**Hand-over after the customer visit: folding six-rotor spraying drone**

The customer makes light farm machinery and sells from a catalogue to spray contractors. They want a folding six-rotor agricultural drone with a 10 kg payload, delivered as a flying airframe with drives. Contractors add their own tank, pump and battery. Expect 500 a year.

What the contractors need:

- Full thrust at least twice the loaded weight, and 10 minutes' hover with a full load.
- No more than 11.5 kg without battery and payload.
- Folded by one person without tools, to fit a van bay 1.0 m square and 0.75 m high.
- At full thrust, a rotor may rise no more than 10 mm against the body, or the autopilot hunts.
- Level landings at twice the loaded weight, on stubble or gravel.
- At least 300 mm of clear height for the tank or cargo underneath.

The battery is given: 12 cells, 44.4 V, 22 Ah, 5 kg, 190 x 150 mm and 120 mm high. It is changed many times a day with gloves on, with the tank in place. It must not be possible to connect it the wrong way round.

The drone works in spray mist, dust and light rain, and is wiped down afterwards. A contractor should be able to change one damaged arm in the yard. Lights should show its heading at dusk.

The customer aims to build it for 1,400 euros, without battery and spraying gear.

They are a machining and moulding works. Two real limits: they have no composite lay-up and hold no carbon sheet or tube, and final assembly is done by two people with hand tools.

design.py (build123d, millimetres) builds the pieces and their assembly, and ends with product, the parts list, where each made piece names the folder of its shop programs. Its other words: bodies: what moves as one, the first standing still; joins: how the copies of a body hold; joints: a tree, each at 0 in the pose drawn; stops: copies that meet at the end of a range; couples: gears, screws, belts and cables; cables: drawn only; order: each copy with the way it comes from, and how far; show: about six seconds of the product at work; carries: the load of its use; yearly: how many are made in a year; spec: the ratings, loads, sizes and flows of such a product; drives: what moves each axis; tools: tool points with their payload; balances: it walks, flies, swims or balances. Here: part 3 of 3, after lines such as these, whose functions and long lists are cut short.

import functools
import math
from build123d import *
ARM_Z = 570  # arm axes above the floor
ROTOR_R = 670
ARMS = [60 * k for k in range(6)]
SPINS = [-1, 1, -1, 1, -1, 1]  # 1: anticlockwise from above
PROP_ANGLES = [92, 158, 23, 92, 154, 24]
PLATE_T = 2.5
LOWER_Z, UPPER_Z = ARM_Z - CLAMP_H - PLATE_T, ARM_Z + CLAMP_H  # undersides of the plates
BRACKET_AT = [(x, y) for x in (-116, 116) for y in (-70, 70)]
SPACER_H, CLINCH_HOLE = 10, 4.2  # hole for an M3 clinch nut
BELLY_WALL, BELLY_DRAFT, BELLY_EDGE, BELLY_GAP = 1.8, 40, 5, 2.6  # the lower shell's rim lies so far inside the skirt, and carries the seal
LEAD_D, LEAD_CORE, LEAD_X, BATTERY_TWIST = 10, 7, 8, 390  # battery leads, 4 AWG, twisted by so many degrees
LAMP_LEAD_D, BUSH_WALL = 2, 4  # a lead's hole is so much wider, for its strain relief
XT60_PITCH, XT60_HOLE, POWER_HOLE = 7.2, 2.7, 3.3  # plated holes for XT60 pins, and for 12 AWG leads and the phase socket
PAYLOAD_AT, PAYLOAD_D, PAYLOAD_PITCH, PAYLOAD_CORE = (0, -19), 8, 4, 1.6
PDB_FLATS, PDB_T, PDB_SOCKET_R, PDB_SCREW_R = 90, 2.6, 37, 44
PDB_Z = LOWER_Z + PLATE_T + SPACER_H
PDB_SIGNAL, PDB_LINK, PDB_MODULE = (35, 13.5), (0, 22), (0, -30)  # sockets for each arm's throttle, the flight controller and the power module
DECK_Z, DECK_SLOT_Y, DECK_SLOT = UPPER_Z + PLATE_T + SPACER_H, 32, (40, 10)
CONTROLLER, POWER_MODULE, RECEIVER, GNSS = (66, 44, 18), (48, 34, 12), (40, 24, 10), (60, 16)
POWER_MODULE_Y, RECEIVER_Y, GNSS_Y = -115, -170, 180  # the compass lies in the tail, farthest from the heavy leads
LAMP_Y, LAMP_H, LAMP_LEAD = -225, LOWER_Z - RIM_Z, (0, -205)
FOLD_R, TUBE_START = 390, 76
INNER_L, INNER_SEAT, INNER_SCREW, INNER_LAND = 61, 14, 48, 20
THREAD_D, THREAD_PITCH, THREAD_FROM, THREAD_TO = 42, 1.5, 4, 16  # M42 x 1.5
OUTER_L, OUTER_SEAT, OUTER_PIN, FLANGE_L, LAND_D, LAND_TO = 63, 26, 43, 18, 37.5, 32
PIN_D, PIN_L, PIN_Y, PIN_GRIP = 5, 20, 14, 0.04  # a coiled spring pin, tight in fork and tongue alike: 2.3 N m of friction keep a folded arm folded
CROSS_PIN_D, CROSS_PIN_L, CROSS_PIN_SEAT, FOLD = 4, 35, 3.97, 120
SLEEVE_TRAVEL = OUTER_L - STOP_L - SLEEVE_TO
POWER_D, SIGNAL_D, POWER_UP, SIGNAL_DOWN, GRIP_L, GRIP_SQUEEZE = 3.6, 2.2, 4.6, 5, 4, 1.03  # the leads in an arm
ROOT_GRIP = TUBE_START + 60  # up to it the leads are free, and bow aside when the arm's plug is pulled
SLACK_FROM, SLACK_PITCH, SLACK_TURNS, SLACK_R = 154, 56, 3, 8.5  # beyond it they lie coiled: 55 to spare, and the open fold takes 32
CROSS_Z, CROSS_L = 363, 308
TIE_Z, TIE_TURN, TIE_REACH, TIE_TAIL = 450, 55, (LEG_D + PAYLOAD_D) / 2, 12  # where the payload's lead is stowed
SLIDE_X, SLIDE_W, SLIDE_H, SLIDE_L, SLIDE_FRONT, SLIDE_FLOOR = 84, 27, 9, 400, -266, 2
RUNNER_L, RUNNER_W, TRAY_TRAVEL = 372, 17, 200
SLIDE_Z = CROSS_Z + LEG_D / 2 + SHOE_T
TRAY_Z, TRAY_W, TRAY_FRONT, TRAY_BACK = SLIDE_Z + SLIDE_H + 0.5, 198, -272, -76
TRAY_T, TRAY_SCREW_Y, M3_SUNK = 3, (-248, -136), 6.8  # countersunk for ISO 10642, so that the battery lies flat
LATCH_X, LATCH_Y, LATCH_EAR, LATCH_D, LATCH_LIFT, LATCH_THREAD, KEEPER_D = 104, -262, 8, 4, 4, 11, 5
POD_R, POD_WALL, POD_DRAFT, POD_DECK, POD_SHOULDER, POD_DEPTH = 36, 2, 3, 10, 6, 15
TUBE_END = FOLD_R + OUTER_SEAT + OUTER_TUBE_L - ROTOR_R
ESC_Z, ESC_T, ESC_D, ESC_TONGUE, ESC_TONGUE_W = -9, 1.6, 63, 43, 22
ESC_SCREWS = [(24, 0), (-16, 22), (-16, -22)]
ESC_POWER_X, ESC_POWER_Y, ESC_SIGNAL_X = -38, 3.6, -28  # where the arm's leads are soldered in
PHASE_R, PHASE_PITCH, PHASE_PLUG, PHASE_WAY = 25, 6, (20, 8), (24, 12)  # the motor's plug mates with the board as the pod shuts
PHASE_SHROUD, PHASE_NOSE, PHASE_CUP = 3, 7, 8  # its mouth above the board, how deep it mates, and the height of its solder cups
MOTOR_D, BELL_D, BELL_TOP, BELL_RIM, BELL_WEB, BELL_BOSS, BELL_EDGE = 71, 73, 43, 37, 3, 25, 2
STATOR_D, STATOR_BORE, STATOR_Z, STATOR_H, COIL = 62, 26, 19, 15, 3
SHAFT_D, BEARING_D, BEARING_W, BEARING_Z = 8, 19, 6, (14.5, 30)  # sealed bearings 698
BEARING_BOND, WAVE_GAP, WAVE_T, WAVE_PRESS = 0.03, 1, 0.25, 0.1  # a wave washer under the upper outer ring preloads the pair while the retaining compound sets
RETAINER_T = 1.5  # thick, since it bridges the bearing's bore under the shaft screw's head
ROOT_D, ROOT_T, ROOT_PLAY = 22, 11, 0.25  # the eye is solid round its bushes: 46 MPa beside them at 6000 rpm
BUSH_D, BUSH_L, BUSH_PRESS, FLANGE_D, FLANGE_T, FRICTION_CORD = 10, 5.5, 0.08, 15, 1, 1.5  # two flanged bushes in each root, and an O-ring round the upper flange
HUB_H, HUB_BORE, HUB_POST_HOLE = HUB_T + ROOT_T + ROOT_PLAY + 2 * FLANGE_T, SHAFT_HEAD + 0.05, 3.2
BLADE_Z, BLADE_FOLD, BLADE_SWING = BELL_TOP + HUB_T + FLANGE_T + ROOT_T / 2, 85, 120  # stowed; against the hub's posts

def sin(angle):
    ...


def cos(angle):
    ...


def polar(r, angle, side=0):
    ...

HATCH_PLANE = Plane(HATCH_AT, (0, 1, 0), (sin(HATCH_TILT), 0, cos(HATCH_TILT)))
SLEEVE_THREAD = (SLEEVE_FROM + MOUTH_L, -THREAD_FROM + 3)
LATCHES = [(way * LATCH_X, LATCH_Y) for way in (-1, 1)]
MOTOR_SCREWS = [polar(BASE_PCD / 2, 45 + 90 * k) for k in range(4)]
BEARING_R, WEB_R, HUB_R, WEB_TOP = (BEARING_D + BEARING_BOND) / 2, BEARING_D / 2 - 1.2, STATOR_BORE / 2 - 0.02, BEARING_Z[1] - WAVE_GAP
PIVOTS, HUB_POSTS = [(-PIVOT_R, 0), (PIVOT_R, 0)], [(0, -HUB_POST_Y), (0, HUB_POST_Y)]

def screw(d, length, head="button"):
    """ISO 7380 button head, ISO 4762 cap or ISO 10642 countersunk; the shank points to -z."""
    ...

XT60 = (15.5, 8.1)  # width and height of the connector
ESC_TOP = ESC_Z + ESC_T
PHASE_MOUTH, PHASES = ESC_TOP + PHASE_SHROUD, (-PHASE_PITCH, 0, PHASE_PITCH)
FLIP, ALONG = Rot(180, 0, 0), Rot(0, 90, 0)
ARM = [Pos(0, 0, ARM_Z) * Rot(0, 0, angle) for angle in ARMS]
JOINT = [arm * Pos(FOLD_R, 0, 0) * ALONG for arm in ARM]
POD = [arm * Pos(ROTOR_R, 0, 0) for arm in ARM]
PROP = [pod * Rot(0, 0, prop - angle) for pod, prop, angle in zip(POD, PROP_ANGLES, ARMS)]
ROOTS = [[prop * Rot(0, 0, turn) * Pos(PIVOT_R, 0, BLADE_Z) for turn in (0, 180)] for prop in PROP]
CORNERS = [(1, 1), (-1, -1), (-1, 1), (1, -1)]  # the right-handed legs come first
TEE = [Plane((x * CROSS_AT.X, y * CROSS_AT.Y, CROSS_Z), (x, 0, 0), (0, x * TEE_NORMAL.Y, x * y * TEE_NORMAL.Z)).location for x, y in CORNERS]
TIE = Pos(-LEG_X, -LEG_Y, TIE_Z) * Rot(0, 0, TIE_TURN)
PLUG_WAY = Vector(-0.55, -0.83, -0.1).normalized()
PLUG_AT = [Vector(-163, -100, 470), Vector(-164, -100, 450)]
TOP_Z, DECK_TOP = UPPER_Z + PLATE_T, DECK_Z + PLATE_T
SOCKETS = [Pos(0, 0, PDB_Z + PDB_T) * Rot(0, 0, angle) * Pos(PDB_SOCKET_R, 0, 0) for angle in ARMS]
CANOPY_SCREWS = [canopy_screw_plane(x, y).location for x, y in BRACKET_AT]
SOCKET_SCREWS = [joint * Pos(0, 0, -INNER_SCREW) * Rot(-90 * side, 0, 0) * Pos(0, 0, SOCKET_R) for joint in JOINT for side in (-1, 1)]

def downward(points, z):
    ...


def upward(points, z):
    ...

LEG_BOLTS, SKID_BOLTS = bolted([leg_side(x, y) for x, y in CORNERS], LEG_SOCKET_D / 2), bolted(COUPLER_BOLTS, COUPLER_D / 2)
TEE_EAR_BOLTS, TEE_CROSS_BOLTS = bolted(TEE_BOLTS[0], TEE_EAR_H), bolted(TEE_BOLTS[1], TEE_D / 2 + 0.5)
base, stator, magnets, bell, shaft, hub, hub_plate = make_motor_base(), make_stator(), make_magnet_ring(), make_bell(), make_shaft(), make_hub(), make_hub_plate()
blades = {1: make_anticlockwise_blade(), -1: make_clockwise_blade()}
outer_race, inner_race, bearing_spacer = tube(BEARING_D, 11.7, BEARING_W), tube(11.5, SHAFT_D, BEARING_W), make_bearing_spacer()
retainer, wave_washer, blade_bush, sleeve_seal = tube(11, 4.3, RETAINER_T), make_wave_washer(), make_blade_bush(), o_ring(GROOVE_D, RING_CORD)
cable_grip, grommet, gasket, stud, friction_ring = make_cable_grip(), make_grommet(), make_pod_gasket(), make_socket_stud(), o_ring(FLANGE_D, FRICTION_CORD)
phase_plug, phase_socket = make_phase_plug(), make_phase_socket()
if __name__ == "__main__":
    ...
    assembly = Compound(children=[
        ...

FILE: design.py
        *[pod * at * screw(2, 5, "cap") for pod in POD for at in downward(ESC_SCREWS, ESC_Z + ESC_T)],  # Controller screw
        *[pod * Pos(0, PHASE_R, 0) * phase_socket for pod in POD],  # Phase socket
        *[pod * Pos(0, PHASE_R, 0) * phase_plug for pod in POD],  # Phase plug
        *[pod * base for pod in POD],  # Motor base
        *[pod * at * screw(4, 8) for pod in POD for at in upward(MOTOR_SCREWS, POD_DECK - POD_WALL - 0.5)],  # Motor screw
        *[pod * Pos(0, PHASE_R, 0) * grommet for pod in POD],  # Grommet
        *[pod * stator for pod in POD],  # Stator
        *[pod * Pos(0, 0, z) * outer_race for pod in POD for z in BEARING_Z],  # Outer race
        *[pod * Pos(0, 0, z) * inner_race for pod in POD for z in BEARING_Z],  # Inner race
        *[pod * Pos(0, 0, WEB_TOP + WAVE_GAP / 2) * wave_washer for pod in POD],  # Wave washer
        *[prop * Pos(0, 0, BEARING_Z[0] + BEARING_W) * bearing_spacer for prop in PROP],  # Bearing spacer
        *[prop * magnets for prop in PROP],  # Magnet ring
        *[prop * bell for prop in PROP],  # Bell
        *[prop * shaft for prop in PROP],  # Shaft
        *[prop * Pos(0, 0, BEARING_Z[0] - RETAINER_T) * retainer for prop in PROP],  # Retainer
        *[prop * Pos(0, 0, BEARING_Z[0] - RETAINER_T) * FLIP * screw(4, 8) for prop in PROP],  # Shaft screw
        *[prop * Pos(0, 0, BELL_TOP) * hub for prop in PROP],  # Hub
        *[prop * Pos(0, 0, BELL_TOP + HUB_H) * hub_plate for prop in PROP],  # Hub plate
        *[prop * at * screw(3, 25) for prop in PROP for at in downward(HUB_POSTS, BELL_TOP + HUB_H + PLATE_T)],  # Hub screw
        *[prop * at * screw(4, 12) for prop in PROP for at in downward(PIVOTS, BELL_TOP + HUB_H + PLATE_T)],  # Blade screw
        *[root * side * Pos(0, 0, ROOT_T / 2) * blade_bush for roots in ROOTS for root in roots for side in (FLIP, Pos())],  # Blade bush
        *[root * Pos(0, 0, (ROOT_T + FLANGE_T + ROOT_PLAY) / 2) * friction_ring for roots in ROOTS for root in roots],  # Friction ring
        *[root * blades[1] for roots, spin in zip(ROOTS, SPINS) if spin > 0 for root in roots],  # Anticlockwise blade
        *[root * blades[-1] for roots, spin in zip(ROOTS, SPINS) if spin < 0 for root in roots],  # Clockwise blade
    ])


# ======== The product

def copies(name, count, first=1):
    return [f"{name}-{n}" for n in range(first, first + count)]


def of_arm(name, k, each=1):
    return copies(name, each, each * k + 1)


def blades_of(k):
    return copies("Anticlockwise blade" if SPINS[k] > 0 else "Clockwise blade", 2, k // 2 * 2 + 1)


def collar_of(k):
    return f"Side collar-{k // 3 + 1}" if k % 3 == 0 else f"Corner collar-{k - k // 3}"


def point(place, *at):
    return [round(v, 3) for v in (place * Pos(*at)).position]


def way(place, *along):
    return [round(v, 5) for v in ((place * Pos(*along)).position - place.position).normalized()]


def made(name, material, finish, **more):
    return {name: {"folder": name.lower().replace(" ", "_"), "material": material, "finish": finish, **more}}


def bought(names, what, **more):
    return {name: {"bought": what, **more} for name in names.split(", ")}


def tapped(d, pitch, start, end, male=False):
    return {"male": male, "d": d, "pitch": pitch, "from": start, "to": end}


LAMINATE, ALUMINIUM, NYLON = "phenolic laminate", "aluminium 6061-T6", "PA6-GF30"
RED, CARBON, BLACK, BLACK_PLASTIC, BLACK_STEEL = "#d2142a plastic", "#29292b plastic", "#161617 paint", "#161617 plastic", "blackened steel"
ANODISED = "#161617 anodised aluminium"
PIECES = {
    **made("Canopy", "ASA", RED), **made("Lower shell", "ASA", RED), **made("Hatch", "TPU", RED), **made("Lamp housing", "ASA", BLACK_PLASTIC),
    **made("Side collar", "rubber EPDM", "black rubber"), **made("Corner collar", "rubber EPDM", "black rubber"), **made("Pod gasket", "rubber EPDM", "black rubber"), **made("Canopy seal", "foam", "#1e1e1f plastic"),
    **{k: v for name in ("Lower plate", "Upper plate", "Avionics plate", "Upper brace", "Lower brace", "Tray") for k, v in made(name, LAMINATE, CARBON).items()},
    **bought("Inner tube", "roll-wrapped carbon tube 30 x 27 x 300, 70 GPa lengthwise, lacquered, cut and drilled to drawing", finish=CARBON, grams=62),
    **bought("Outer tube", "roll-wrapped carbon tube 30 x 27 x 200, 70 GPa lengthwise, lacquered, cut and drilled to drawing", finish=CARBON, grams=42),
    **{k: v for name in ("Upper clamp", "Lower clamp", "Outer socket", "Stop ring", "Socket stud", "Arm band", "Brace spacer", "Leg socket", "Right leg", "Left leg", "Skid", "Skid coupler",
                         "Cross tube", "Motor base", "Bell", "Hub", "Hub plate") for k, v in made(name, ALUMINIUM, ANODISED).items()},
    **made("Inner socket", ALUMINIUM, ANODISED, threads=[tapped(THREAD_D, THREAD_PITCH, [0, 0, -THREAD_TO], [0, 0, -THREAD_FROM], male=True)]),
    **made("Lock sleeve", ALUMINIUM, ANODISED, threads=[tapped(THREAD_D, THREAD_PITCH, [0, 0, SLEEVE_THREAD[0]], [0, 0, SLEEVE_THREAD[1]])]),
    **made("Post", ALUMINIUM, "#b01824 anodised aluminium"), **made("Canopy bracket", "aluminium 5052-H32", ANODISED),
    **made("Front shoe", ALUMINIUM, ANODISED), **made("Left front shoe", ALUMINIUM, ANODISED), **made("Rear shoe", ALUMINIUM, "#58585a anodised aluminium"),
    **made("Right tee", NYLON, BLACK_PLASTIC), **made("Left tee", NYLON, BLACK_PLASTIC),
    **made("Anticlockwise blade", NYLON, "#333234 plastic"), **made("Clockwise blade", NYLON, "#333234 plastic"),
    **made("Pod top", "aluminium A380", BLACK), **made("Pod bottom", "aluminium A380", BLACK), **made("Lens", "PC", "#c8c8c4 plastic"), **made("Bearing spacer", ALUMINIUM, "aluminium"), **made("Shaft", "stainless steel 303", "stainless steel"),
    **{name: {"folder": "cable_grip", "material": "rubber EPDM", "finish": "black rubber"} for name in ("Root cable grip", "Pod cable grip")},
    **made("Distribution board", "FR4", "green plastic"), **made("Speed controller", "FR4", "green plastic"),
    **bought("Stator", "frameless outrunner motor 6215, 180 rpm/V, 24 slots, 28 poles, 44.4 V 2600 W peak", finish="copper", material="steel", grams=205),
    **bought("Magnet ring", "frameless outrunner motor 6215, 180 rpm/V, 24 slots, 28 poles, 44.4 V 2600 W peak", finish=BLACK, material="steel", grams=90),
    **bought("Outer race, Inner race", "BEARING 698"),
    **bought("Flight controller", "flight controller 5 V 3 W with gyros, accelerometers and barometer, on a foam pad", finish="#3a3a3e plastic", grams=75),
    **bought("Power module", "power module 12S to 5 V 3 A with voltage sensor, on a foam pad", finish="#3a3a3e plastic", grams=45),
    **bought("Radio receiver", "2.4 GHz radio receiver 5 V 0.5 W, on a foam pad", finish=BLACK_PLASTIC, grams=15),
    **bought("Satellite receiver", "GNSS receiver with compass 5 V 0.5 W, on a foam pad", finish=BLACK_PLASTIC, grams=45),
    **bought("Status lamp", "status LED module 5 V 0.3 W", finish="#8c8a84 plastic", grams=5),
    **bought("Arm socket", "XT60PW-F socket 60 A", finish="yellow plastic", grams=4), **bought("Arm plug", "XT60H-M plug 60 A", finish="yellow plastic", grams=5),
    **bought("Minus plug", "10 mm bullet battery plug 350 A, male, black", finish=BLACK_PLASTIC, grams=22), **bought("Plus plug", "10 mm anti-spark bullet battery plug 350 A, female, red", finish="#a01424 plastic", grams=22),
    **bought("Phase plug", "keyed 3-pole plug with floating 4 mm bullets 80 A, for 12 AWG", finish=BLACK_PLASTIC, grams=6),
    **bought("Phase socket", "keyed 3-pole upright board socket for 4 mm bullets 80 A", finish=BLACK_PLASTIC, grams=4),
    **bought("Payload plug", "XT30U-F socket 15 A in black heat-shrink", finish=BLACK_PLASTIC, grams=2), **bought("Cable tie", "releasable cable tie 3.6 x 150", finish=BLACK_PLASTIC, material="PA6", grams=0.5, flexible=True),
    **{name: {"bought": f"split snap-in strain relief bush for a {d} lead, {d + BUSH_WALL} hole", "finish": BLACK_PLASTIC, "material": "PA6", "grams": 0.6}
       for name, d in (("Payload lead bush", PAYLOAD_D), ("Lamp lead bush", LAMP_LEAD_D))},
    **bought("Battery lead bush", "split snap-in strain relief bush for two 10 leads, 34 x 18 slot", finish=BLACK_PLASTIC, material="PA6", grams=3),
    **bought("Right foot, Left foot", "EVA foam tube 40 x 17.5 x 140", finish="#1e1e1f plastic", material="foam", grams=10),
    **bought("Slide channel", "ball-bearing drawer slide 27 x 400, 200 travel, 20 kg a pair", finish="#3c3c3a paint", material="steel", grams=130),
    **bought("Slide runner", "ball-bearing drawer slide 27 x 400, 200 travel, 20 kg a pair", finish="#3c3c3a paint", material="steel", grams=85,
             threads=[tapped(3, 0.5, [0, y, TRAY_Z - SLIDE_Z], [0, y, SLIDE_H - 2.5]) for y in TRAY_SCREW_Y]),
    **bought("Plunger", "spring index plunger M6 with fixed upright pull loop, 30 mm inside, and rest position, 4 mm pin, 4 mm stroke", finish="stainless steel", material="stainless steel", grams=3, threads=[tapped(6, 1, [0, 0, 0], [0, 0, -LATCH_THREAD], male=True)]),
    **bought("Plunger pin", "spring index plunger M6 with fixed upright pull loop, 30 mm inside, and rest position, 4 mm pin, 4 mm stroke", finish="stainless steel", material="stainless steel", grams=5),
    **bought("Plunger nut", "ISO4035 M6", finish="stainless steel"),
    **bought("Spacer", "aluminium hexagon spacer M3 x 10, tapped through", finish="aluminium", material="aluminium", grams=0.5, threads=[tapped(3, 0.5, [0, 0, 0], [0, 0, SPACER_H])]),
    **bought("Heat pad", "soft silicone gap pad 24 x 42 x 2.5, 6 W/m K", finish="grey rubber", material="silicone", grams=7),
    **bought("Grommet", "oval rubber grommet 20 x 8 for a 24 x 12 slot", finish="black rubber", material="rubber", grams=0.8),
    **bought("Retainer", "washer 4.3 x 11 x 1.5, 200 HV", finish="stainless steel", material="stainless steel", grams=0.95),
    **bought("Blade bush", "PTFE-lined steel flanged bush 8 x 10 x 5.5", finish="#505052 plastic", material="steel", grams=1.7),
    **bought("Wave washer", "wave spring washer for a 19 bearing seat, 0.25 thick, 2 high when free, 30 N at 1", finish=BLACK_STEEL, material="spring steel", grams=0.2, flexible=True),
    **bought("Hinge pin", "heavy-duty coiled spring pin ISO 8748, 5 x 20, 5.25 when free", finish="stainless steel", material="stainless steel 420", grams=2.2),
    **bought("Friction ring", "ORING 15x1.5"), **bought("Sleeve ring", "ORING 39x2"), **bought("Cross pin", "ISO2338 4x35"), **bought("Clinch nut", "CLINCH M3"), **bought("Lamp screw", "TAPPING 2.9x9.5"),
    **bought("Brace nut, Tube nut, Tee nut, Shoe nut, Slide nut", "ISO10511 M3", finish="stainless steel"),
    **bought("Socket screw, Canopy screw, Spacer screw, Shell screw, Board screw, Avionics screw, Upper clamp screw", "ISO7380 M3x6", finish="stainless steel"),
    **bought("Pod limit screw", "ISO7380 M3x6", finish=BLACK_STEEL), **bought("Tray screw", "ISO10642 M3x6", finish=BLACK_STEEL),
    **bought("Lower plate screw, Upper plate screw", "ISO7380 M3x8", finish="stainless steel"), **bought("Bracket screw, Limit screw, Slide screw", "ISO7380 M3x10", finish="stainless steel"),
    **bought("Tee bolt", "ISO7380 M3x14", finish="stainless steel"), **bought("Pod screw", "ISO7380 M3x14", finish=BLACK_STEEL),
    **bought("Strip bolt", "ISO7380 M3x20", finish="stainless steel"), **bought("Hub screw", "ISO7380 M3x25", finish=BLACK_STEEL),
    **bought("Band bolt", "ISO7380 M3x14", finish="stainless steel"), **bought("Shoe bolt", "ISO7380 M3x25", finish=BLACK_STEEL), **bought("Tube bolt, Brace bolt", "ISO7380 M3x30", finish="stainless steel"),
    **bought("Clamp screw", "ISO4762 M3x30", finish="stainless steel"), **bought("Controller screw", "ISO4762 M2x5", finish="stainless steel"),
    **bought("Motor screw, Shaft screw", "ISO7380 M4x8", finish="stainless steel"), **bought("Leg screw", "ISO7380 M4x10", finish="stainless steel"), **bought("Blade screw", "ISO7380 M4x12", finish=BLACK_STEEL),
}

Z_UP, Z_DOWN = [0, 0, 1], [0, 0, -1]
SLEEVE_OPEN = SLEEVE_TRAVEL / THREAD_PITCH * 360
bodies = {"frame": [], "tray": ["Tray-1", *copies("Slide runner", 2), *copies("Tray screw", 4), *copies("Plunger", 2), *copies("Plunger nut", 2)], "left latch": ["Plunger pin-1"], "right latch": ["Plunger pin-2"]}
joints = [{"name": "tray", "type": "slide", "on": "frame", "moves": "tray", "at": [0, SLIDE_FRONT, TRAY_Z], "axis": [0, -1, 0], "range": [0, TRAY_TRAVEL], "after": {"left latch": LATCH_LIFT, "right latch": LATCH_LIFT}},
          *[{"name": side, "type": "slide", "on": "tray", "moves": side, "at": [x, y, TRAY_Z], "axis": Z_UP, "range": [0, LATCH_LIFT], "holds_by": [f"Plunger-{n}", f"Plunger pin-{n}"]}
            for n, side, (x, y) in zip((1, 2), ("left latch", "right latch"), LATCHES)]]
BUSHES = ["Battery lead bush-1", "Payload lead bush-1", "Lamp lead bush-1"]
joins = [["Hatch-1", "Canopy-1", "snap"], ["Cable tie-1", "Right leg-2", "tie"], *[[bush, "Lower plate-1", "snap"] for bush in BUSHES],
         ["Flight controller-1", "Avionics plate-1", "glue"], ["Status lamp-1", "Lamp housing-1", "glue"], ["Canopy seal-1", "Lower plate-1", "glue"],
         *[[unit, "Upper plate-1", "glue"] for unit in ("Power module-1", "Radio receiver-1", "Satellite receiver-1")],
         *[[nut, bracket, "press"] for nut, bracket in zip(copies("Clinch nut", 4), copies("Canopy bracket", 4))],
         *[[f"{hand} foot-{n}", f"{hand} leg-{n}", "press"] for hand in ("Right", "Left") for n in (1, 2)]]
stops, drives, couples, stow_blades = [], [], [], {}

for k, n in enumerate(range(1, 7)):
    arm, rotor = f"arm {n}", f"rotor {n}"
    bodies[arm] = [c for name, each in (("Outer socket", 1), ("Stop ring", 1), ("Outer tube", 1), ("Cross pin", 1), ("Pod top", 1), ("Pod bottom", 1), ("Pod gasket", 1), ("Pod screw", 6), ("Pod limit screw", 1), ("Lens", 1),
                                        ("Heat pad", 1), ("Phase socket", 1), ("Phase plug", 1), ("Wave washer", 1),
                                        ("Speed controller", 1), ("Controller screw", 3), ("Motor base", 1), ("Motor screw", 4), ("Grommet", 1), ("Pod cable grip", 1), ("Stator", 1), ("Outer race", 2)) for c in of_arm(name, k, each)]
    bodies[f"sleeve {n}"] = [f"Lock sleeve-{n}"]
    bodies[rotor] = [c for name, each in (("Magnet ring", 1), ("Bell", 1), ("Shaft", 1), ("Inner race", 2), ("Bearing spacer", 1), ("Retainer", 1), ("Shaft screw", 1), ("Hub", 1), ("Hub plate", 1),
                                          ("Hub screw", 2), ("Blade screw", 2)) for c in of_arm(name, k, each)]
    across = (90 + ARMS[k] - PROP_ANGLES[k] + 90) % 180 - 90  # turns the hub square to its arm
    inward = round(sin(PROP_ANGLES[k] + across - ARMS[k]))
    stowed = {rotor: across, f"blade {n}a": inward * BLADE_FOLD, f"blade {n}b": -inward * BLADE_FOLD, f"sleeve {n}.turn": SLEEVE_OPEN}
    stow_blades.update(stowed)
    joints += [{"name": f"fold {n}", "type": "hinge", "on": "frame", "moves": arm, "at": point(JOINT[k], 0, PIN_Y, 0), "axis": Z_UP, "range": [0, FOLD], "after": stowed, "holds_by": [f"Hinge pin-{n}", f"Outer socket-{n}"]},
               {"name": f"sleeve {n}", "type": "turn-slide", "on": arm, "moves": f"sleeve {n}", "at": point(JOINT[k], 0, 0, 0), "axis": way(ARM[k], 1, 0, 0), "range": {"slide": [0, SLEEVE_TRAVEL], "turn": [0, SLEEVE_OPEN]}},
               {"name": rotor, "type": "hinge", "on": arm, "moves": rotor, "at": point(POD[k], 0, 0, BELL_TOP), "axis": Z_UP}]
    for m, letter, root, name in zip((2 * k, 2 * k + 1), "ab", ROOTS[k], blades_of(k)):
        ring, bushes = f"Friction ring-{m + 1}", of_arm("Blade bush", m, 2)
        bodies[f"blade {n}{letter}"] = [name, ring, *bushes]
        joins += [[bush, name, "press"] for bush in bushes]
        joints.append({"name": f"blade {n}{letter}", "type": "hinge", "on": rotor, "moves": f"blade {n}{letter}", "at": point(root, 0, 0, 0), "axis": Z_UP, "range": [-BLADE_SWING, BLADE_SWING],
                       "holds_by": [ring, f"Hub plate-{n}"]})
    stops += [{"joint": f"fold {n}", "at": at, "between": [f"Outer socket-{n}", f"Inner socket-{n}"]} for at in (0, FOLD)]
    couples.append({"follows": f"sleeve {n}.slide", "drive": f"sleeve {n}.turn", "ratio": THREAD_PITCH / 360, "between": [f"Lock sleeve-{n}", f"Inner socket-{n}"]})
    drives.append({"joint": rotor, "by": [f"Stator-{n}", f"Magnet ring-{n}"], "rated": 1.6, "peak": 3.3, "speed": 36000})  # 0.053 N m/A at 30 and 62 A; 6000 rpm
    joins += [[f"{a}-{n}", f"{b}-{n}", how] for a, b, how in (("Inner tube", "Inner socket", "glue"), ("Outer tube", "Outer socket", "glue"), ("Hinge pin", "Inner socket", "press"), ("Cross pin", "Outer socket", "press"),
              ("Stop ring", "Outer socket", "press"), ("Stator", "Motor base", "glue"), ("Magnet ring", "Bell", "glue"), ("Shaft", "Bell", "press"), ("Lens", "Pod bottom", "glue"), ("Arm plug", "Arm socket", "press"), ("Heat pad", "Pod bottom", "glue"),
              ("Root cable grip", "Inner tube", "press"), ("Pod cable grip", "Outer tube", "press"), ("Grommet", "Pod top", "press"), ("Pod gasket", "Pod bottom", "glue"),
              ("Phase plug", "Motor base", "glue"), ("Phase plug", "Phase socket", "press"), ("Phase socket", "Speed controller", "solder"))]
    joins += [[f"Arm socket-{n}", "Distribution board-1", "solder"], [collar_of(k), f"Inner tube-{n}", "press"], *[[race, f"Motor base-{n}", "glue"] for race in of_arm("Outer race", k, 2)]]

# Electrics.
# Main rail: 44.4 V from the 12S battery on the tray (not fitted), 70 A hovering, 310 A for seconds at full throttle, through two 350 A plugs and 4 AWG leads (15 A/mm2) to the distribution board.
#   There is no stop button and, as on any such aircraft, no fuse in the drives' supply: each controller limits what it draws to 50 A by its shunts, the radio disarms the drives,
#   and pulling the plugs isolates them. The outlets have fuses: 15 A for the payload, 2 A for the power module.
# Motors: each on its own speed controller in the pod (60 A steady, 80 A for seconds), by three 12 AWG phase leads and a keyed 80 A plug; no brake or encoder. Each controller takes two 12 AWG leads from its XT60 plug,
#   and a throttle lead from the board; it makes its own 12 V and 3.3 V for gate drivers, processor and navigation lamp, and throttles back by a thermistor at its bridge.
#   Its seven polymer capacitors, 1050 uF, bear 21 A of ripple: the bridge gives 12 A hovering, 15 A at the rated torque and 25 A for seconds at the peak.
#   All boards are varnished against damp. An arm's three leads share a braided sleeve at the fold
# 5 V rail, 3 A: from the power module, which the board feeds, to the flight controller, and from there to radio receiver, satellite receiver and status lamp.
# Throttles: one 8-core lead from the flight controller to the board. Payload: a sleeved 44.4 V lead, 10 A, for the spray pump, with its socket tied to the left front leg.
def cable(d, finish, *through):
    return {"d": d, "finish": finish, "through": [[body, point(place, *at), way(place, *along)] for body, place, at, along in through]}


def on_frame(d, finish, *through):
    return cable(d, finish, *[("frame", Pos(), at, along) for at, along in through])


def along_arm(k, y, z):
    """Through the root's grip, the coils of slack, the fold and the pod's grip; the leads change sides in the outer tube."""
    start = math.degrees(math.atan2(-z, y))
    coils = [((SLACK_FROM + SLACK_PITCH * n / 4, *polar(SLACK_R, start + 90 * n)), (SLACK_PITCH, *polar(2 * math.pi * SLACK_R, start + 90 * n + 90))) for n in range(1, 4 * SLACK_TURNS)]
    root, fold = ([((x, y, -z), OUT) for x in run] for run in ((ROOT_GRIP, ROOT_GRIP + GRIP_L), (FOLD_R - INNER_SCREW, FOLD_R - 12)))
    outer = [((x, y, height), OUT) for x, height in ((FOLD_R + 12, -z), (FOLD_R + OUTER_PIN, -z), (ROTOR_R + TUBE_END - GRIP_L, z), (ROTOR_R + TUBE_END, z))]
    return [(body, ARM[k], at, along) for body, run in (("frame", root + coils + fold), (f"arm {k + 1}", outer)) for at, along in run]


def twisted(centre, across, radius, start, turn):
    """One lead of a twisted pair, whose fields cancel at the compass: it winds round the centre line, from so many degrees off the direction across."""
    def at(t):
        along = centre % t
        side = (Vector(across) - along * along.dot(Vector(across))).normalized()
        return centre @ t + (side * cos(start + turn * t) + along.cross(side) * sin(start + turn * t)) * radius

    steps = abs(turn) // 60
    return [(at(n / steps), at(n / steps + 0.01) - at(n / steps - 0.01)) for n in range(1, steps)]


def battery_lead(side, plug):
    down = [((side * LEAD_X, 0, z), DOWNWARD) for z in (PDB_Z, LOWER_Z - 4)]
    return [*down, *twisted(BATTERY_RUN, (0.5, -1, 0), (LEAD_D + 1) / 2, -90 * side, BATTERY_TWIST), (plug, PLUG_WAY)]


BATTERY_RUN = Edge.make_bezier((0, 0, LOWER_Z - 4), (0, 0, 470), (-130, -45, 466), (PLUG_AT[0] + PLUG_AT[1]) / 2)
ROOT_RUN = Edge.make_line((PDB_SOCKET_R + 28.2, 0, -POWER_UP), (ROOT_GRIP, 0, -POWER_UP))
OUT, BOARD_TOP = (1, 0, 0), PDB_Z + PDB_T
cables = []
for k, n in enumerate(range(1, 7)):
    arm = f"arm {n}"
    for side, colour in ((1, "red rubber"), (-1, "black rubber")):
        y = side * XT60_PITCH / 2
        cables.append(cable(POWER_D, colour, ("frame", SOCKETS[k], (28.2, y, XT60[1] / 2), OUT),
                            *[("frame", ARM[k], *step) for step in twisted(ROOT_RUN, (0, 1, 0), XT60_PITCH / 2, 90 - 90 * side, 360)], *along_arm(k, y, POWER_UP),
                            (arm, POD[k], (ESC_POWER_X - POWER_UP + ESC_TOP, y, POWER_UP), OUT), (arm, POD[k], (ESC_POWER_X, side * ESC_POWER_Y, ESC_TOP), (0, 0, -1))))
    cables.append(cable(SIGNAL_D, "white rubber", ("frame", Rot(0, 0, ARMS[k]), (*PDB_SIGNAL, BOARD_TOP), (0, 0, 1)), ("frame", ARM[k], (50, 9, SIGNAL_DOWN), (1, -0.5, 0)), ("frame", ARM[k], (TUBE_START, 0, SIGNAL_DOWN), OUT),
                        *along_arm(k, 0, -SIGNAL_DOWN),
                        (arm, POD[k], (ESC_SIGNAL_X - 7, 0, -0.4), OUT), (arm, POD[k], (ESC_SIGNAL_X, 0, ESC_TOP), (0, 0, -1))))
    cables += [cable(POWER_D, "black rubber", *[(arm, POD[k], (x, PHASE_R, z), (0, 0, 1)) for z in (PHASE_CUP, STATOR_Z - COIL)]) for x in PHASES]
DOWNWARD, BELLY_Z, CONTROLLER_Z = (0, 0, -1), LOWER_Z - SPACER_H - BELLY_WALL, DECK_TOP + 8
cables += [
    *[on_frame(LEAD_D, colour, *battery_lead(side, plug)) for side, colour, plug in zip((-1, 1), ("black rubber", "#8c1828 rubber"), PLUG_AT)],
    on_frame(PAYLOAD_D, "#3a3a3a rubber", ((*PAYLOAD_AT, PDB_Z), DOWNWARD), ((*PAYLOAD_AT, BELLY_Z - 2), DOWNWARD), ((-40, -50, 506), (-1, -0.6, 0)), ((-104, -78, 462), (-0.4, 0, -1)),
             ((-137, -110, 412), (-0.35, -1, 0)), *[(point(TIE, TIE_REACH, 0, z), (0, 0, 1)) for z in (0, TIE_TAIL)]),
    on_frame(4, "grey rubber", ((*PDB_LINK, BOARD_TOP), (0, 0, 1)), ((0, DECK_SLOT_Y + 2, DECK_Z), (0, 0.15, 1)), ((0, CONTROLLER[1] / 2, CONTROLLER_Z + 6), (0, -1, 0))),
    on_frame(3.6, "red rubber", ((*PDB_MODULE, BOARD_TOP), (0, 0, 1)), ((0, -60, TOP_Z + 4), (0, -1, 0.2)), ((0, POWER_MODULE_Y + POWER_MODULE[1] / 2, TOP_Z + 5), (0, -1, 0))),
    on_frame(3, "black rubber", ((14, POWER_MODULE_Y + POWER_MODULE[1] / 2, TOP_Z + 7), (0, 1, 0)), ((14, -46, CONTROLLER_Z), (0, 1, 0)), ((14, -CONTROLLER[1] / 2, CONTROLLER_Z), (0, 1, 0))),
    on_frame(3, "black rubber", ((-16, GNSS_Y - 25.4, TOP_Z + 7), (0, -1, 0)), ((-16, 46, CONTROLLER_Z), (0, -1, 0)), ((-16, CONTROLLER[1] / 2, CONTROLLER_Z), (0, -1, 0))),
    on_frame(2.5, "black rubber", ((-14, RECEIVER_Y + RECEIVER[1] / 2, TOP_Z + 6), (0, 1, 0)), ((-14, POWER_MODULE_Y - 18, CONTROLLER_Z - 4), (0, 1, 0.1)), ((-14, -CONTROLLER[1] / 2, CONTROLLER_Z), (0, 1, 0))),
    on_frame(LAMP_LEAD_D, "black rubber", ((0, LAMP_Y + 10.2, LOWER_Z - 10.5), (0, 1, 0)), ((*LAMP_LEAD, LOWER_Z - 4), (0, 0, 1)), ((*LAMP_LEAD, LOWER_Z + 6), (0, 0, 1)), ((0, -170, ARM_Z), (0, 1, 0)), ((-14, -70, ARM_Z + 10), (0, 1, 0.1)),
             ((-14, -DECK_SLOT_Y, DECK_Z - 1), (0, 0, 1)), ((-8, -CONTROLLER[1] / 2, CONTROLLER_Z + 3), (0.3, 1, 0))),
]


def put(what, source=None, travel=40, **more):
    return {"put": [what] if isinstance(what, str) else what, **({"from": source, "travel": travel} if source else {}), **more}


def group(name, *steps):
    return {"group": name, "steps": list(steps)}


def bolt_steps(bolt, nut, places, first=1, first_nut=None):
    return [step for n, (head, tail) in enumerate(zip(*places)) for step in (put(f"{bolt}-{first + n}", way(head, 0, 0, 1)), put(f"{nut}-{(first_nut or first) + n}", way(tail, 0, 0, 1), 12))]


order = []
for k, n in enumerate(range(1, 7)):
    out, back = way(ARM[k], 1, 0, 0), way(ARM[k], -1, 0, 0)
    order += [
        group(f"rotor {n}", put(f"Bell-{n}"), put(f"Shaft-{n}", Z_UP), put(f"Magnet ring-{n}", Z_DOWN)),
        group(f"motor {n}", put(f"Motor base-{n}"), put([f"Outer race-{2 * n - 1}", f"Inner race-{2 * n - 1}"], Z_DOWN), put(f"Bearing spacer-{n}", Z_UP), put(f"Wave washer-{n}", Z_UP),
              put([f"Outer race-{2 * n}", f"Inner race-{2 * n}"], Z_UP), put([f"Stator-{n}", f"Phase plug-{n}"], Z_UP),
              put(f"@rotor {n}", Z_UP), put(f"Retainer-{n}", Z_DOWN), put(f"Shaft screw-{n}", Z_DOWN), put(f"Pod top-{n}", Z_DOWN), put(of_arm("Motor screw", k, 4), Z_DOWN),
              put(f"Grommet-{n}", Z_DOWN, 20)),
        group(f"board {n}", put(f"Speed controller-{n}"), put(f"Phase socket-{n}", Z_UP)),
        group(f"controller {n}", put(f"Pod bottom-{n}"), put(f"Lens-{n}", Z_UP), put(f"Heat pad-{n}", Z_UP), put(f"@board {n}", Z_UP), put(of_arm("Controller screw", k, 3), Z_UP), put(f"Pod gasket-{n}", Z_UP)),
        group(f"arm {n}", put(f"Inner socket-{n}"), put(f"Outer socket-{n}", out), put(f"Hinge pin-{n}", Z_UP), put(f"Sleeve ring-{n}", back, 50), put(f"Lock sleeve-{n}", out, 90), put(f"Stop ring-{n}", out),
              put(f"Outer tube-{n}", out, 50), put(f"Cross pin-{n}", way(ARM[k], 0, 1, 0)), put(f"Inner tube-{n}", back, 60), put(f"Socket stud-{n}", way(ARM[k], 0, 1, 0)),
              *[put(f"Socket screw-{m + 1}", way(SOCKET_SCREWS[m], 0, 0, 1)) for m in (2 * k, 2 * k + 1)],
              put(f"Root cable grip-{n}", back, 75), put(f"Pod cable grip-{n}", out, 15), put(collar_of(k), back, 170), put(f"@controller {n}", Z_DOWN), put(f"@motor {n}", Z_UP),
              put(f"Pod limit screw-{n}", Z_UP, 20), put(of_arm("Pod screw", k, 6), Z_UP, 60))]
legs = [f"{hand} {{}}-{n}" for hand in ("Right", "Left") for n in (1, 2)]  # in the order of CORNERS
for m, (x, y) in enumerate(CORNERS):
    order += [group(f"leg {m + 1}", put(legs[m].format("leg")), put(legs[m].format("foot"), along=legs[m].format("leg"))),
              group(f"brace {m + 1}", put(f"Leg socket-{m + 1}"), put(f"Lower brace-{m + 1}", Z_UP), put([f"Brace spacer-{s}" for s in (m + 1, 2 * m + 5, 2 * m + 6)], Z_UP), put(f"Upper brace-{m + 1}", Z_UP),
                    put(f"Leg screw-{m + 1}", Z_UP), put(f"Strip bolt-{m + 1}", Z_UP), put(f"Brace nut-{m + 1}", Z_DOWN)),
              group(f"bracket {m + 1}", put(f"Canopy bracket-{m + 1}"), put(f"Clinch nut-{m + 1}", way(CANOPY_SCREWS[m], 0, 0, -1), 8))]
for n, side in ((1, 1), (2, -1)):
    steps = [put(f"Skid-{n}")]
    for m, (x, y) in enumerate(CORNERS):
        if x == side:
            steps += [put(f"Skid coupler-{m + 1}", [0, y, 0]), put(f"@leg {m + 1}", [0, y, 0]), *bolt_steps("Tube bolt", "Tube nut", [at[2 * m:2 * m + 2] for at in SKID_BOLTS], 2 * m + 1)]
    order.append(group(f"landing frame {n}", *steps))
order += [
    group("board", put("Distribution board-1"), put(copies("Arm socket", 6), Z_UP)),
    group("upper plate", put("Upper plate-1"), put(copies("Spacer", 4, 4), Z_UP), put(copies("Spacer screw", 4, 4), Z_DOWN), put(copies("Upper clamp", 12), Z_DOWN), put(copies("Upper clamp screw", 12), Z_UP)),
    *[group(f"blade {m + 1}", put(name), put(f"Blade bush-{2 * m + 1}", Z_DOWN), put(f"Blade bush-{2 * m + 2}", Z_UP), put(f"Friction ring-{m + 1}", Z_UP))
      for m, name in enumerate(name for k in range(6) for name in blades_of(k))],
    group("lamp", put("Lamp housing-1"), put("Status lamp-1", Z_UP)),
    group("tray", put("Tray-1"), *[put([f"Plunger-{n}", f"Plunger pin-{n}"], Z_UP) for n in (1, 2)], put(copies("Plunger nut", 2), Z_DOWN)),
    group("canopy", put("Canopy-1"), put("Hatch-1", list(HATCH_PLANE.z_dir))),
    put("Lower plate-1"), put("Canopy seal-1", Z_UP), put(copies("Post", 8) + copies("Lower clamp", 12), Z_UP), put(copies("Lower plate screw", 32), Z_DOWN),
    put(copies("Spacer", 3), Z_UP), put(copies("Spacer screw", 3), Z_DOWN), put(copies("Spacer", 6, 8), Z_DOWN), put(copies("Spacer screw", 6, 8), Z_UP),
    put("@board", Z_UP), put(copies("Board screw", 3), Z_UP), put(BUSHES, Z_DOWN, 15), put("@lamp", Z_DOWN), put(copies("Lamp screw", 2), Z_UP),
    *[put(f"@arm {n}", Z_UP, 80) for n in range(1, 7)], put(copies("Limit screw", 6), Z_DOWN),
    *[put(f"Arm plug-{k + 1}", path=[[*polar(8, angle), 0], [0, 0, 40]]) for k, angle in enumerate(ARMS)], put("@upper plate", Z_UP),
    put(copies("Clamp screw", 24) + copies("Upper plate screw", 4), Z_UP), *[put(f"@bracket {m + 1}", path=[[math.copysign(6, x), 0, 0], [0, 0, 40]]) for m, (x, y) in enumerate(BRACKET_AT)], put(copies("Bracket screw", 4), Z_UP),
    put("Lower shell-1", Z_DOWN), put(copies("Shell screw", 6), Z_DOWN), put(["Minus plug-1", "Plus plug-1"], list(PLUG_WAY)),
    put(copies("Arm band", 6), Z_UP), put(copies("Arm band", 6, 7), Z_DOWN), put(copies("Band bolt", 4), Z_UP), put(copies("Brace nut", 4, 13), Z_DOWN),
    *[put(f"@brace {m}", Z_DOWN) for m in range(1, 5)], put(copies("Brace bolt", 8), Z_UP), put(copies("Brace nut", 8, 5), Z_DOWN),
    *[put(f"@landing frame {n}", Z_DOWN, 80) for n in (1, 2)], *bolt_steps("Tube bolt", "Tube nut", LEG_BOLTS, 9),
    put("Payload plug-1", way(TIE, 1, 0, 0), 20), put("Cable tie-1", in_place="tied"),
    *[put(f"Left tee-{m + 1}", way(TEE[m], 0, 0, -1)) for m in range(4) if CORNERS[m][0] * CORNERS[m][1] > 0], *[put(f"Right tee-{m + 1}", way(TEE[m], 0, 0, 1)) for m in range(4) if CORNERS[m][0] * CORNERS[m][1] < 0],
    *[put(f"Cross tube-{n}", way(TEE[n - 1], 0, 0, 1)) for n in (1, 2)],
    *[put(f"Right tee-{m + 1}", way(TEE[m], 0, 0, 1)) for m in range(4) if CORNERS[m][0] * CORNERS[m][1] > 0], *[put(f"Left tee-{m + 1}", way(TEE[m], 0, 0, -1)) for m in range(4) if CORNERS[m][0] * CORNERS[m][1] < 0],
    *bolt_steps("Tube bolt", "Tube nut", TEE_CROSS_BOLTS, 13), *bolt_steps("Tee bolt", "Tee nut", TEE_EAR_BOLTS),
    put(["Front shoe-1", "Left front shoe-1", *copies("Rear shoe", 2)], Z_UP), put(copies("Shoe bolt", 8), Z_UP), put(copies("Shoe nut", 8), Z_DOWN),
    *[put([f"Slide channel-{n}", f"Slide runner-{n}"], Z_UP) for n in (1, 2)], put(copies("Slide screw", 8), Z_UP), put(copies("Slide nut", 8), Z_DOWN, 12), put("@tray", Z_UP), put(copies("Tray screw", 4), Z_UP),
    put("Avionics plate-1", Z_UP), put(copies("Avionics screw", 4), Z_UP), put(["Flight controller-1", "Power module-1", "Radio receiver-1", "Satellite receiver-1"], Z_UP),
    put(copies("Hub", 6), Z_UP), *[put(f"@blade {m}", Z_UP) for m in range(1, 13)],
    put(copies("Hub plate", 6), Z_UP), put(copies("Hub screw", 12) + copies("Blade screw", 12), Z_UP),
    put("@canopy", Z_UP, 130), *[put(f"Canopy screw-{m + 1}", way(at, 0, 0, 1), 15) for m, at in enumerate(CANOPY_SCREWS)],
]

FOLDS, LATCHED = [f"fold {n}" for n in range(1, 7)], ("left latch", "right latch")
product = {
    "name": "Folding six-rotor agricultural drone, 10 kg payload",
    "yearly": 500,
    "pieces": PIECES, "bodies": bodies, "joins": joins, "joints": joints, "stops": stops, "couples": couples, "drives": drives, "cables": cables, "order": order,
    "tools": [{"on": "Cross tube-1", "at": [0, 0, CROSS_Z], "payload_kg": 10}],  # tank or cargo hangs from both cross tubes
    "carries": [{"on": ["Tray-1"], "newtons": 100}, {"on": copies("Cross tube", 2), "newtons": 100}],  # a battery of 5 kg at 2 g; the payload
    "balances": True,  # it flies: 40 N a rotor at 3850 rpm, 98 N at 6000
    "spec": {"grams": 9700, "volts": 44.4},
    "show": [{"move": {**stow_blades, **dict.fromkeys(LATCHED, LATCH_LIFT)}, "seconds": 0.7},
             {"move": {**dict.fromkeys(FOLDS, FOLD), "tray": TRAY_TRAVEL}, "seconds": 1.1},
             {"move": {**dict.fromkeys(FOLDS, 0), "tray": 0}, "seconds": 1.1},
             {"move": dict.fromkeys([*stow_blades, *LATCHED], 0), "seconds": 0.7},
             {"move": {f"rotor {k + 1}": 1800 * spin for k, spin in enumerate(SPINS)}, "light": True, "seconds": 3, "steady": True}],
}
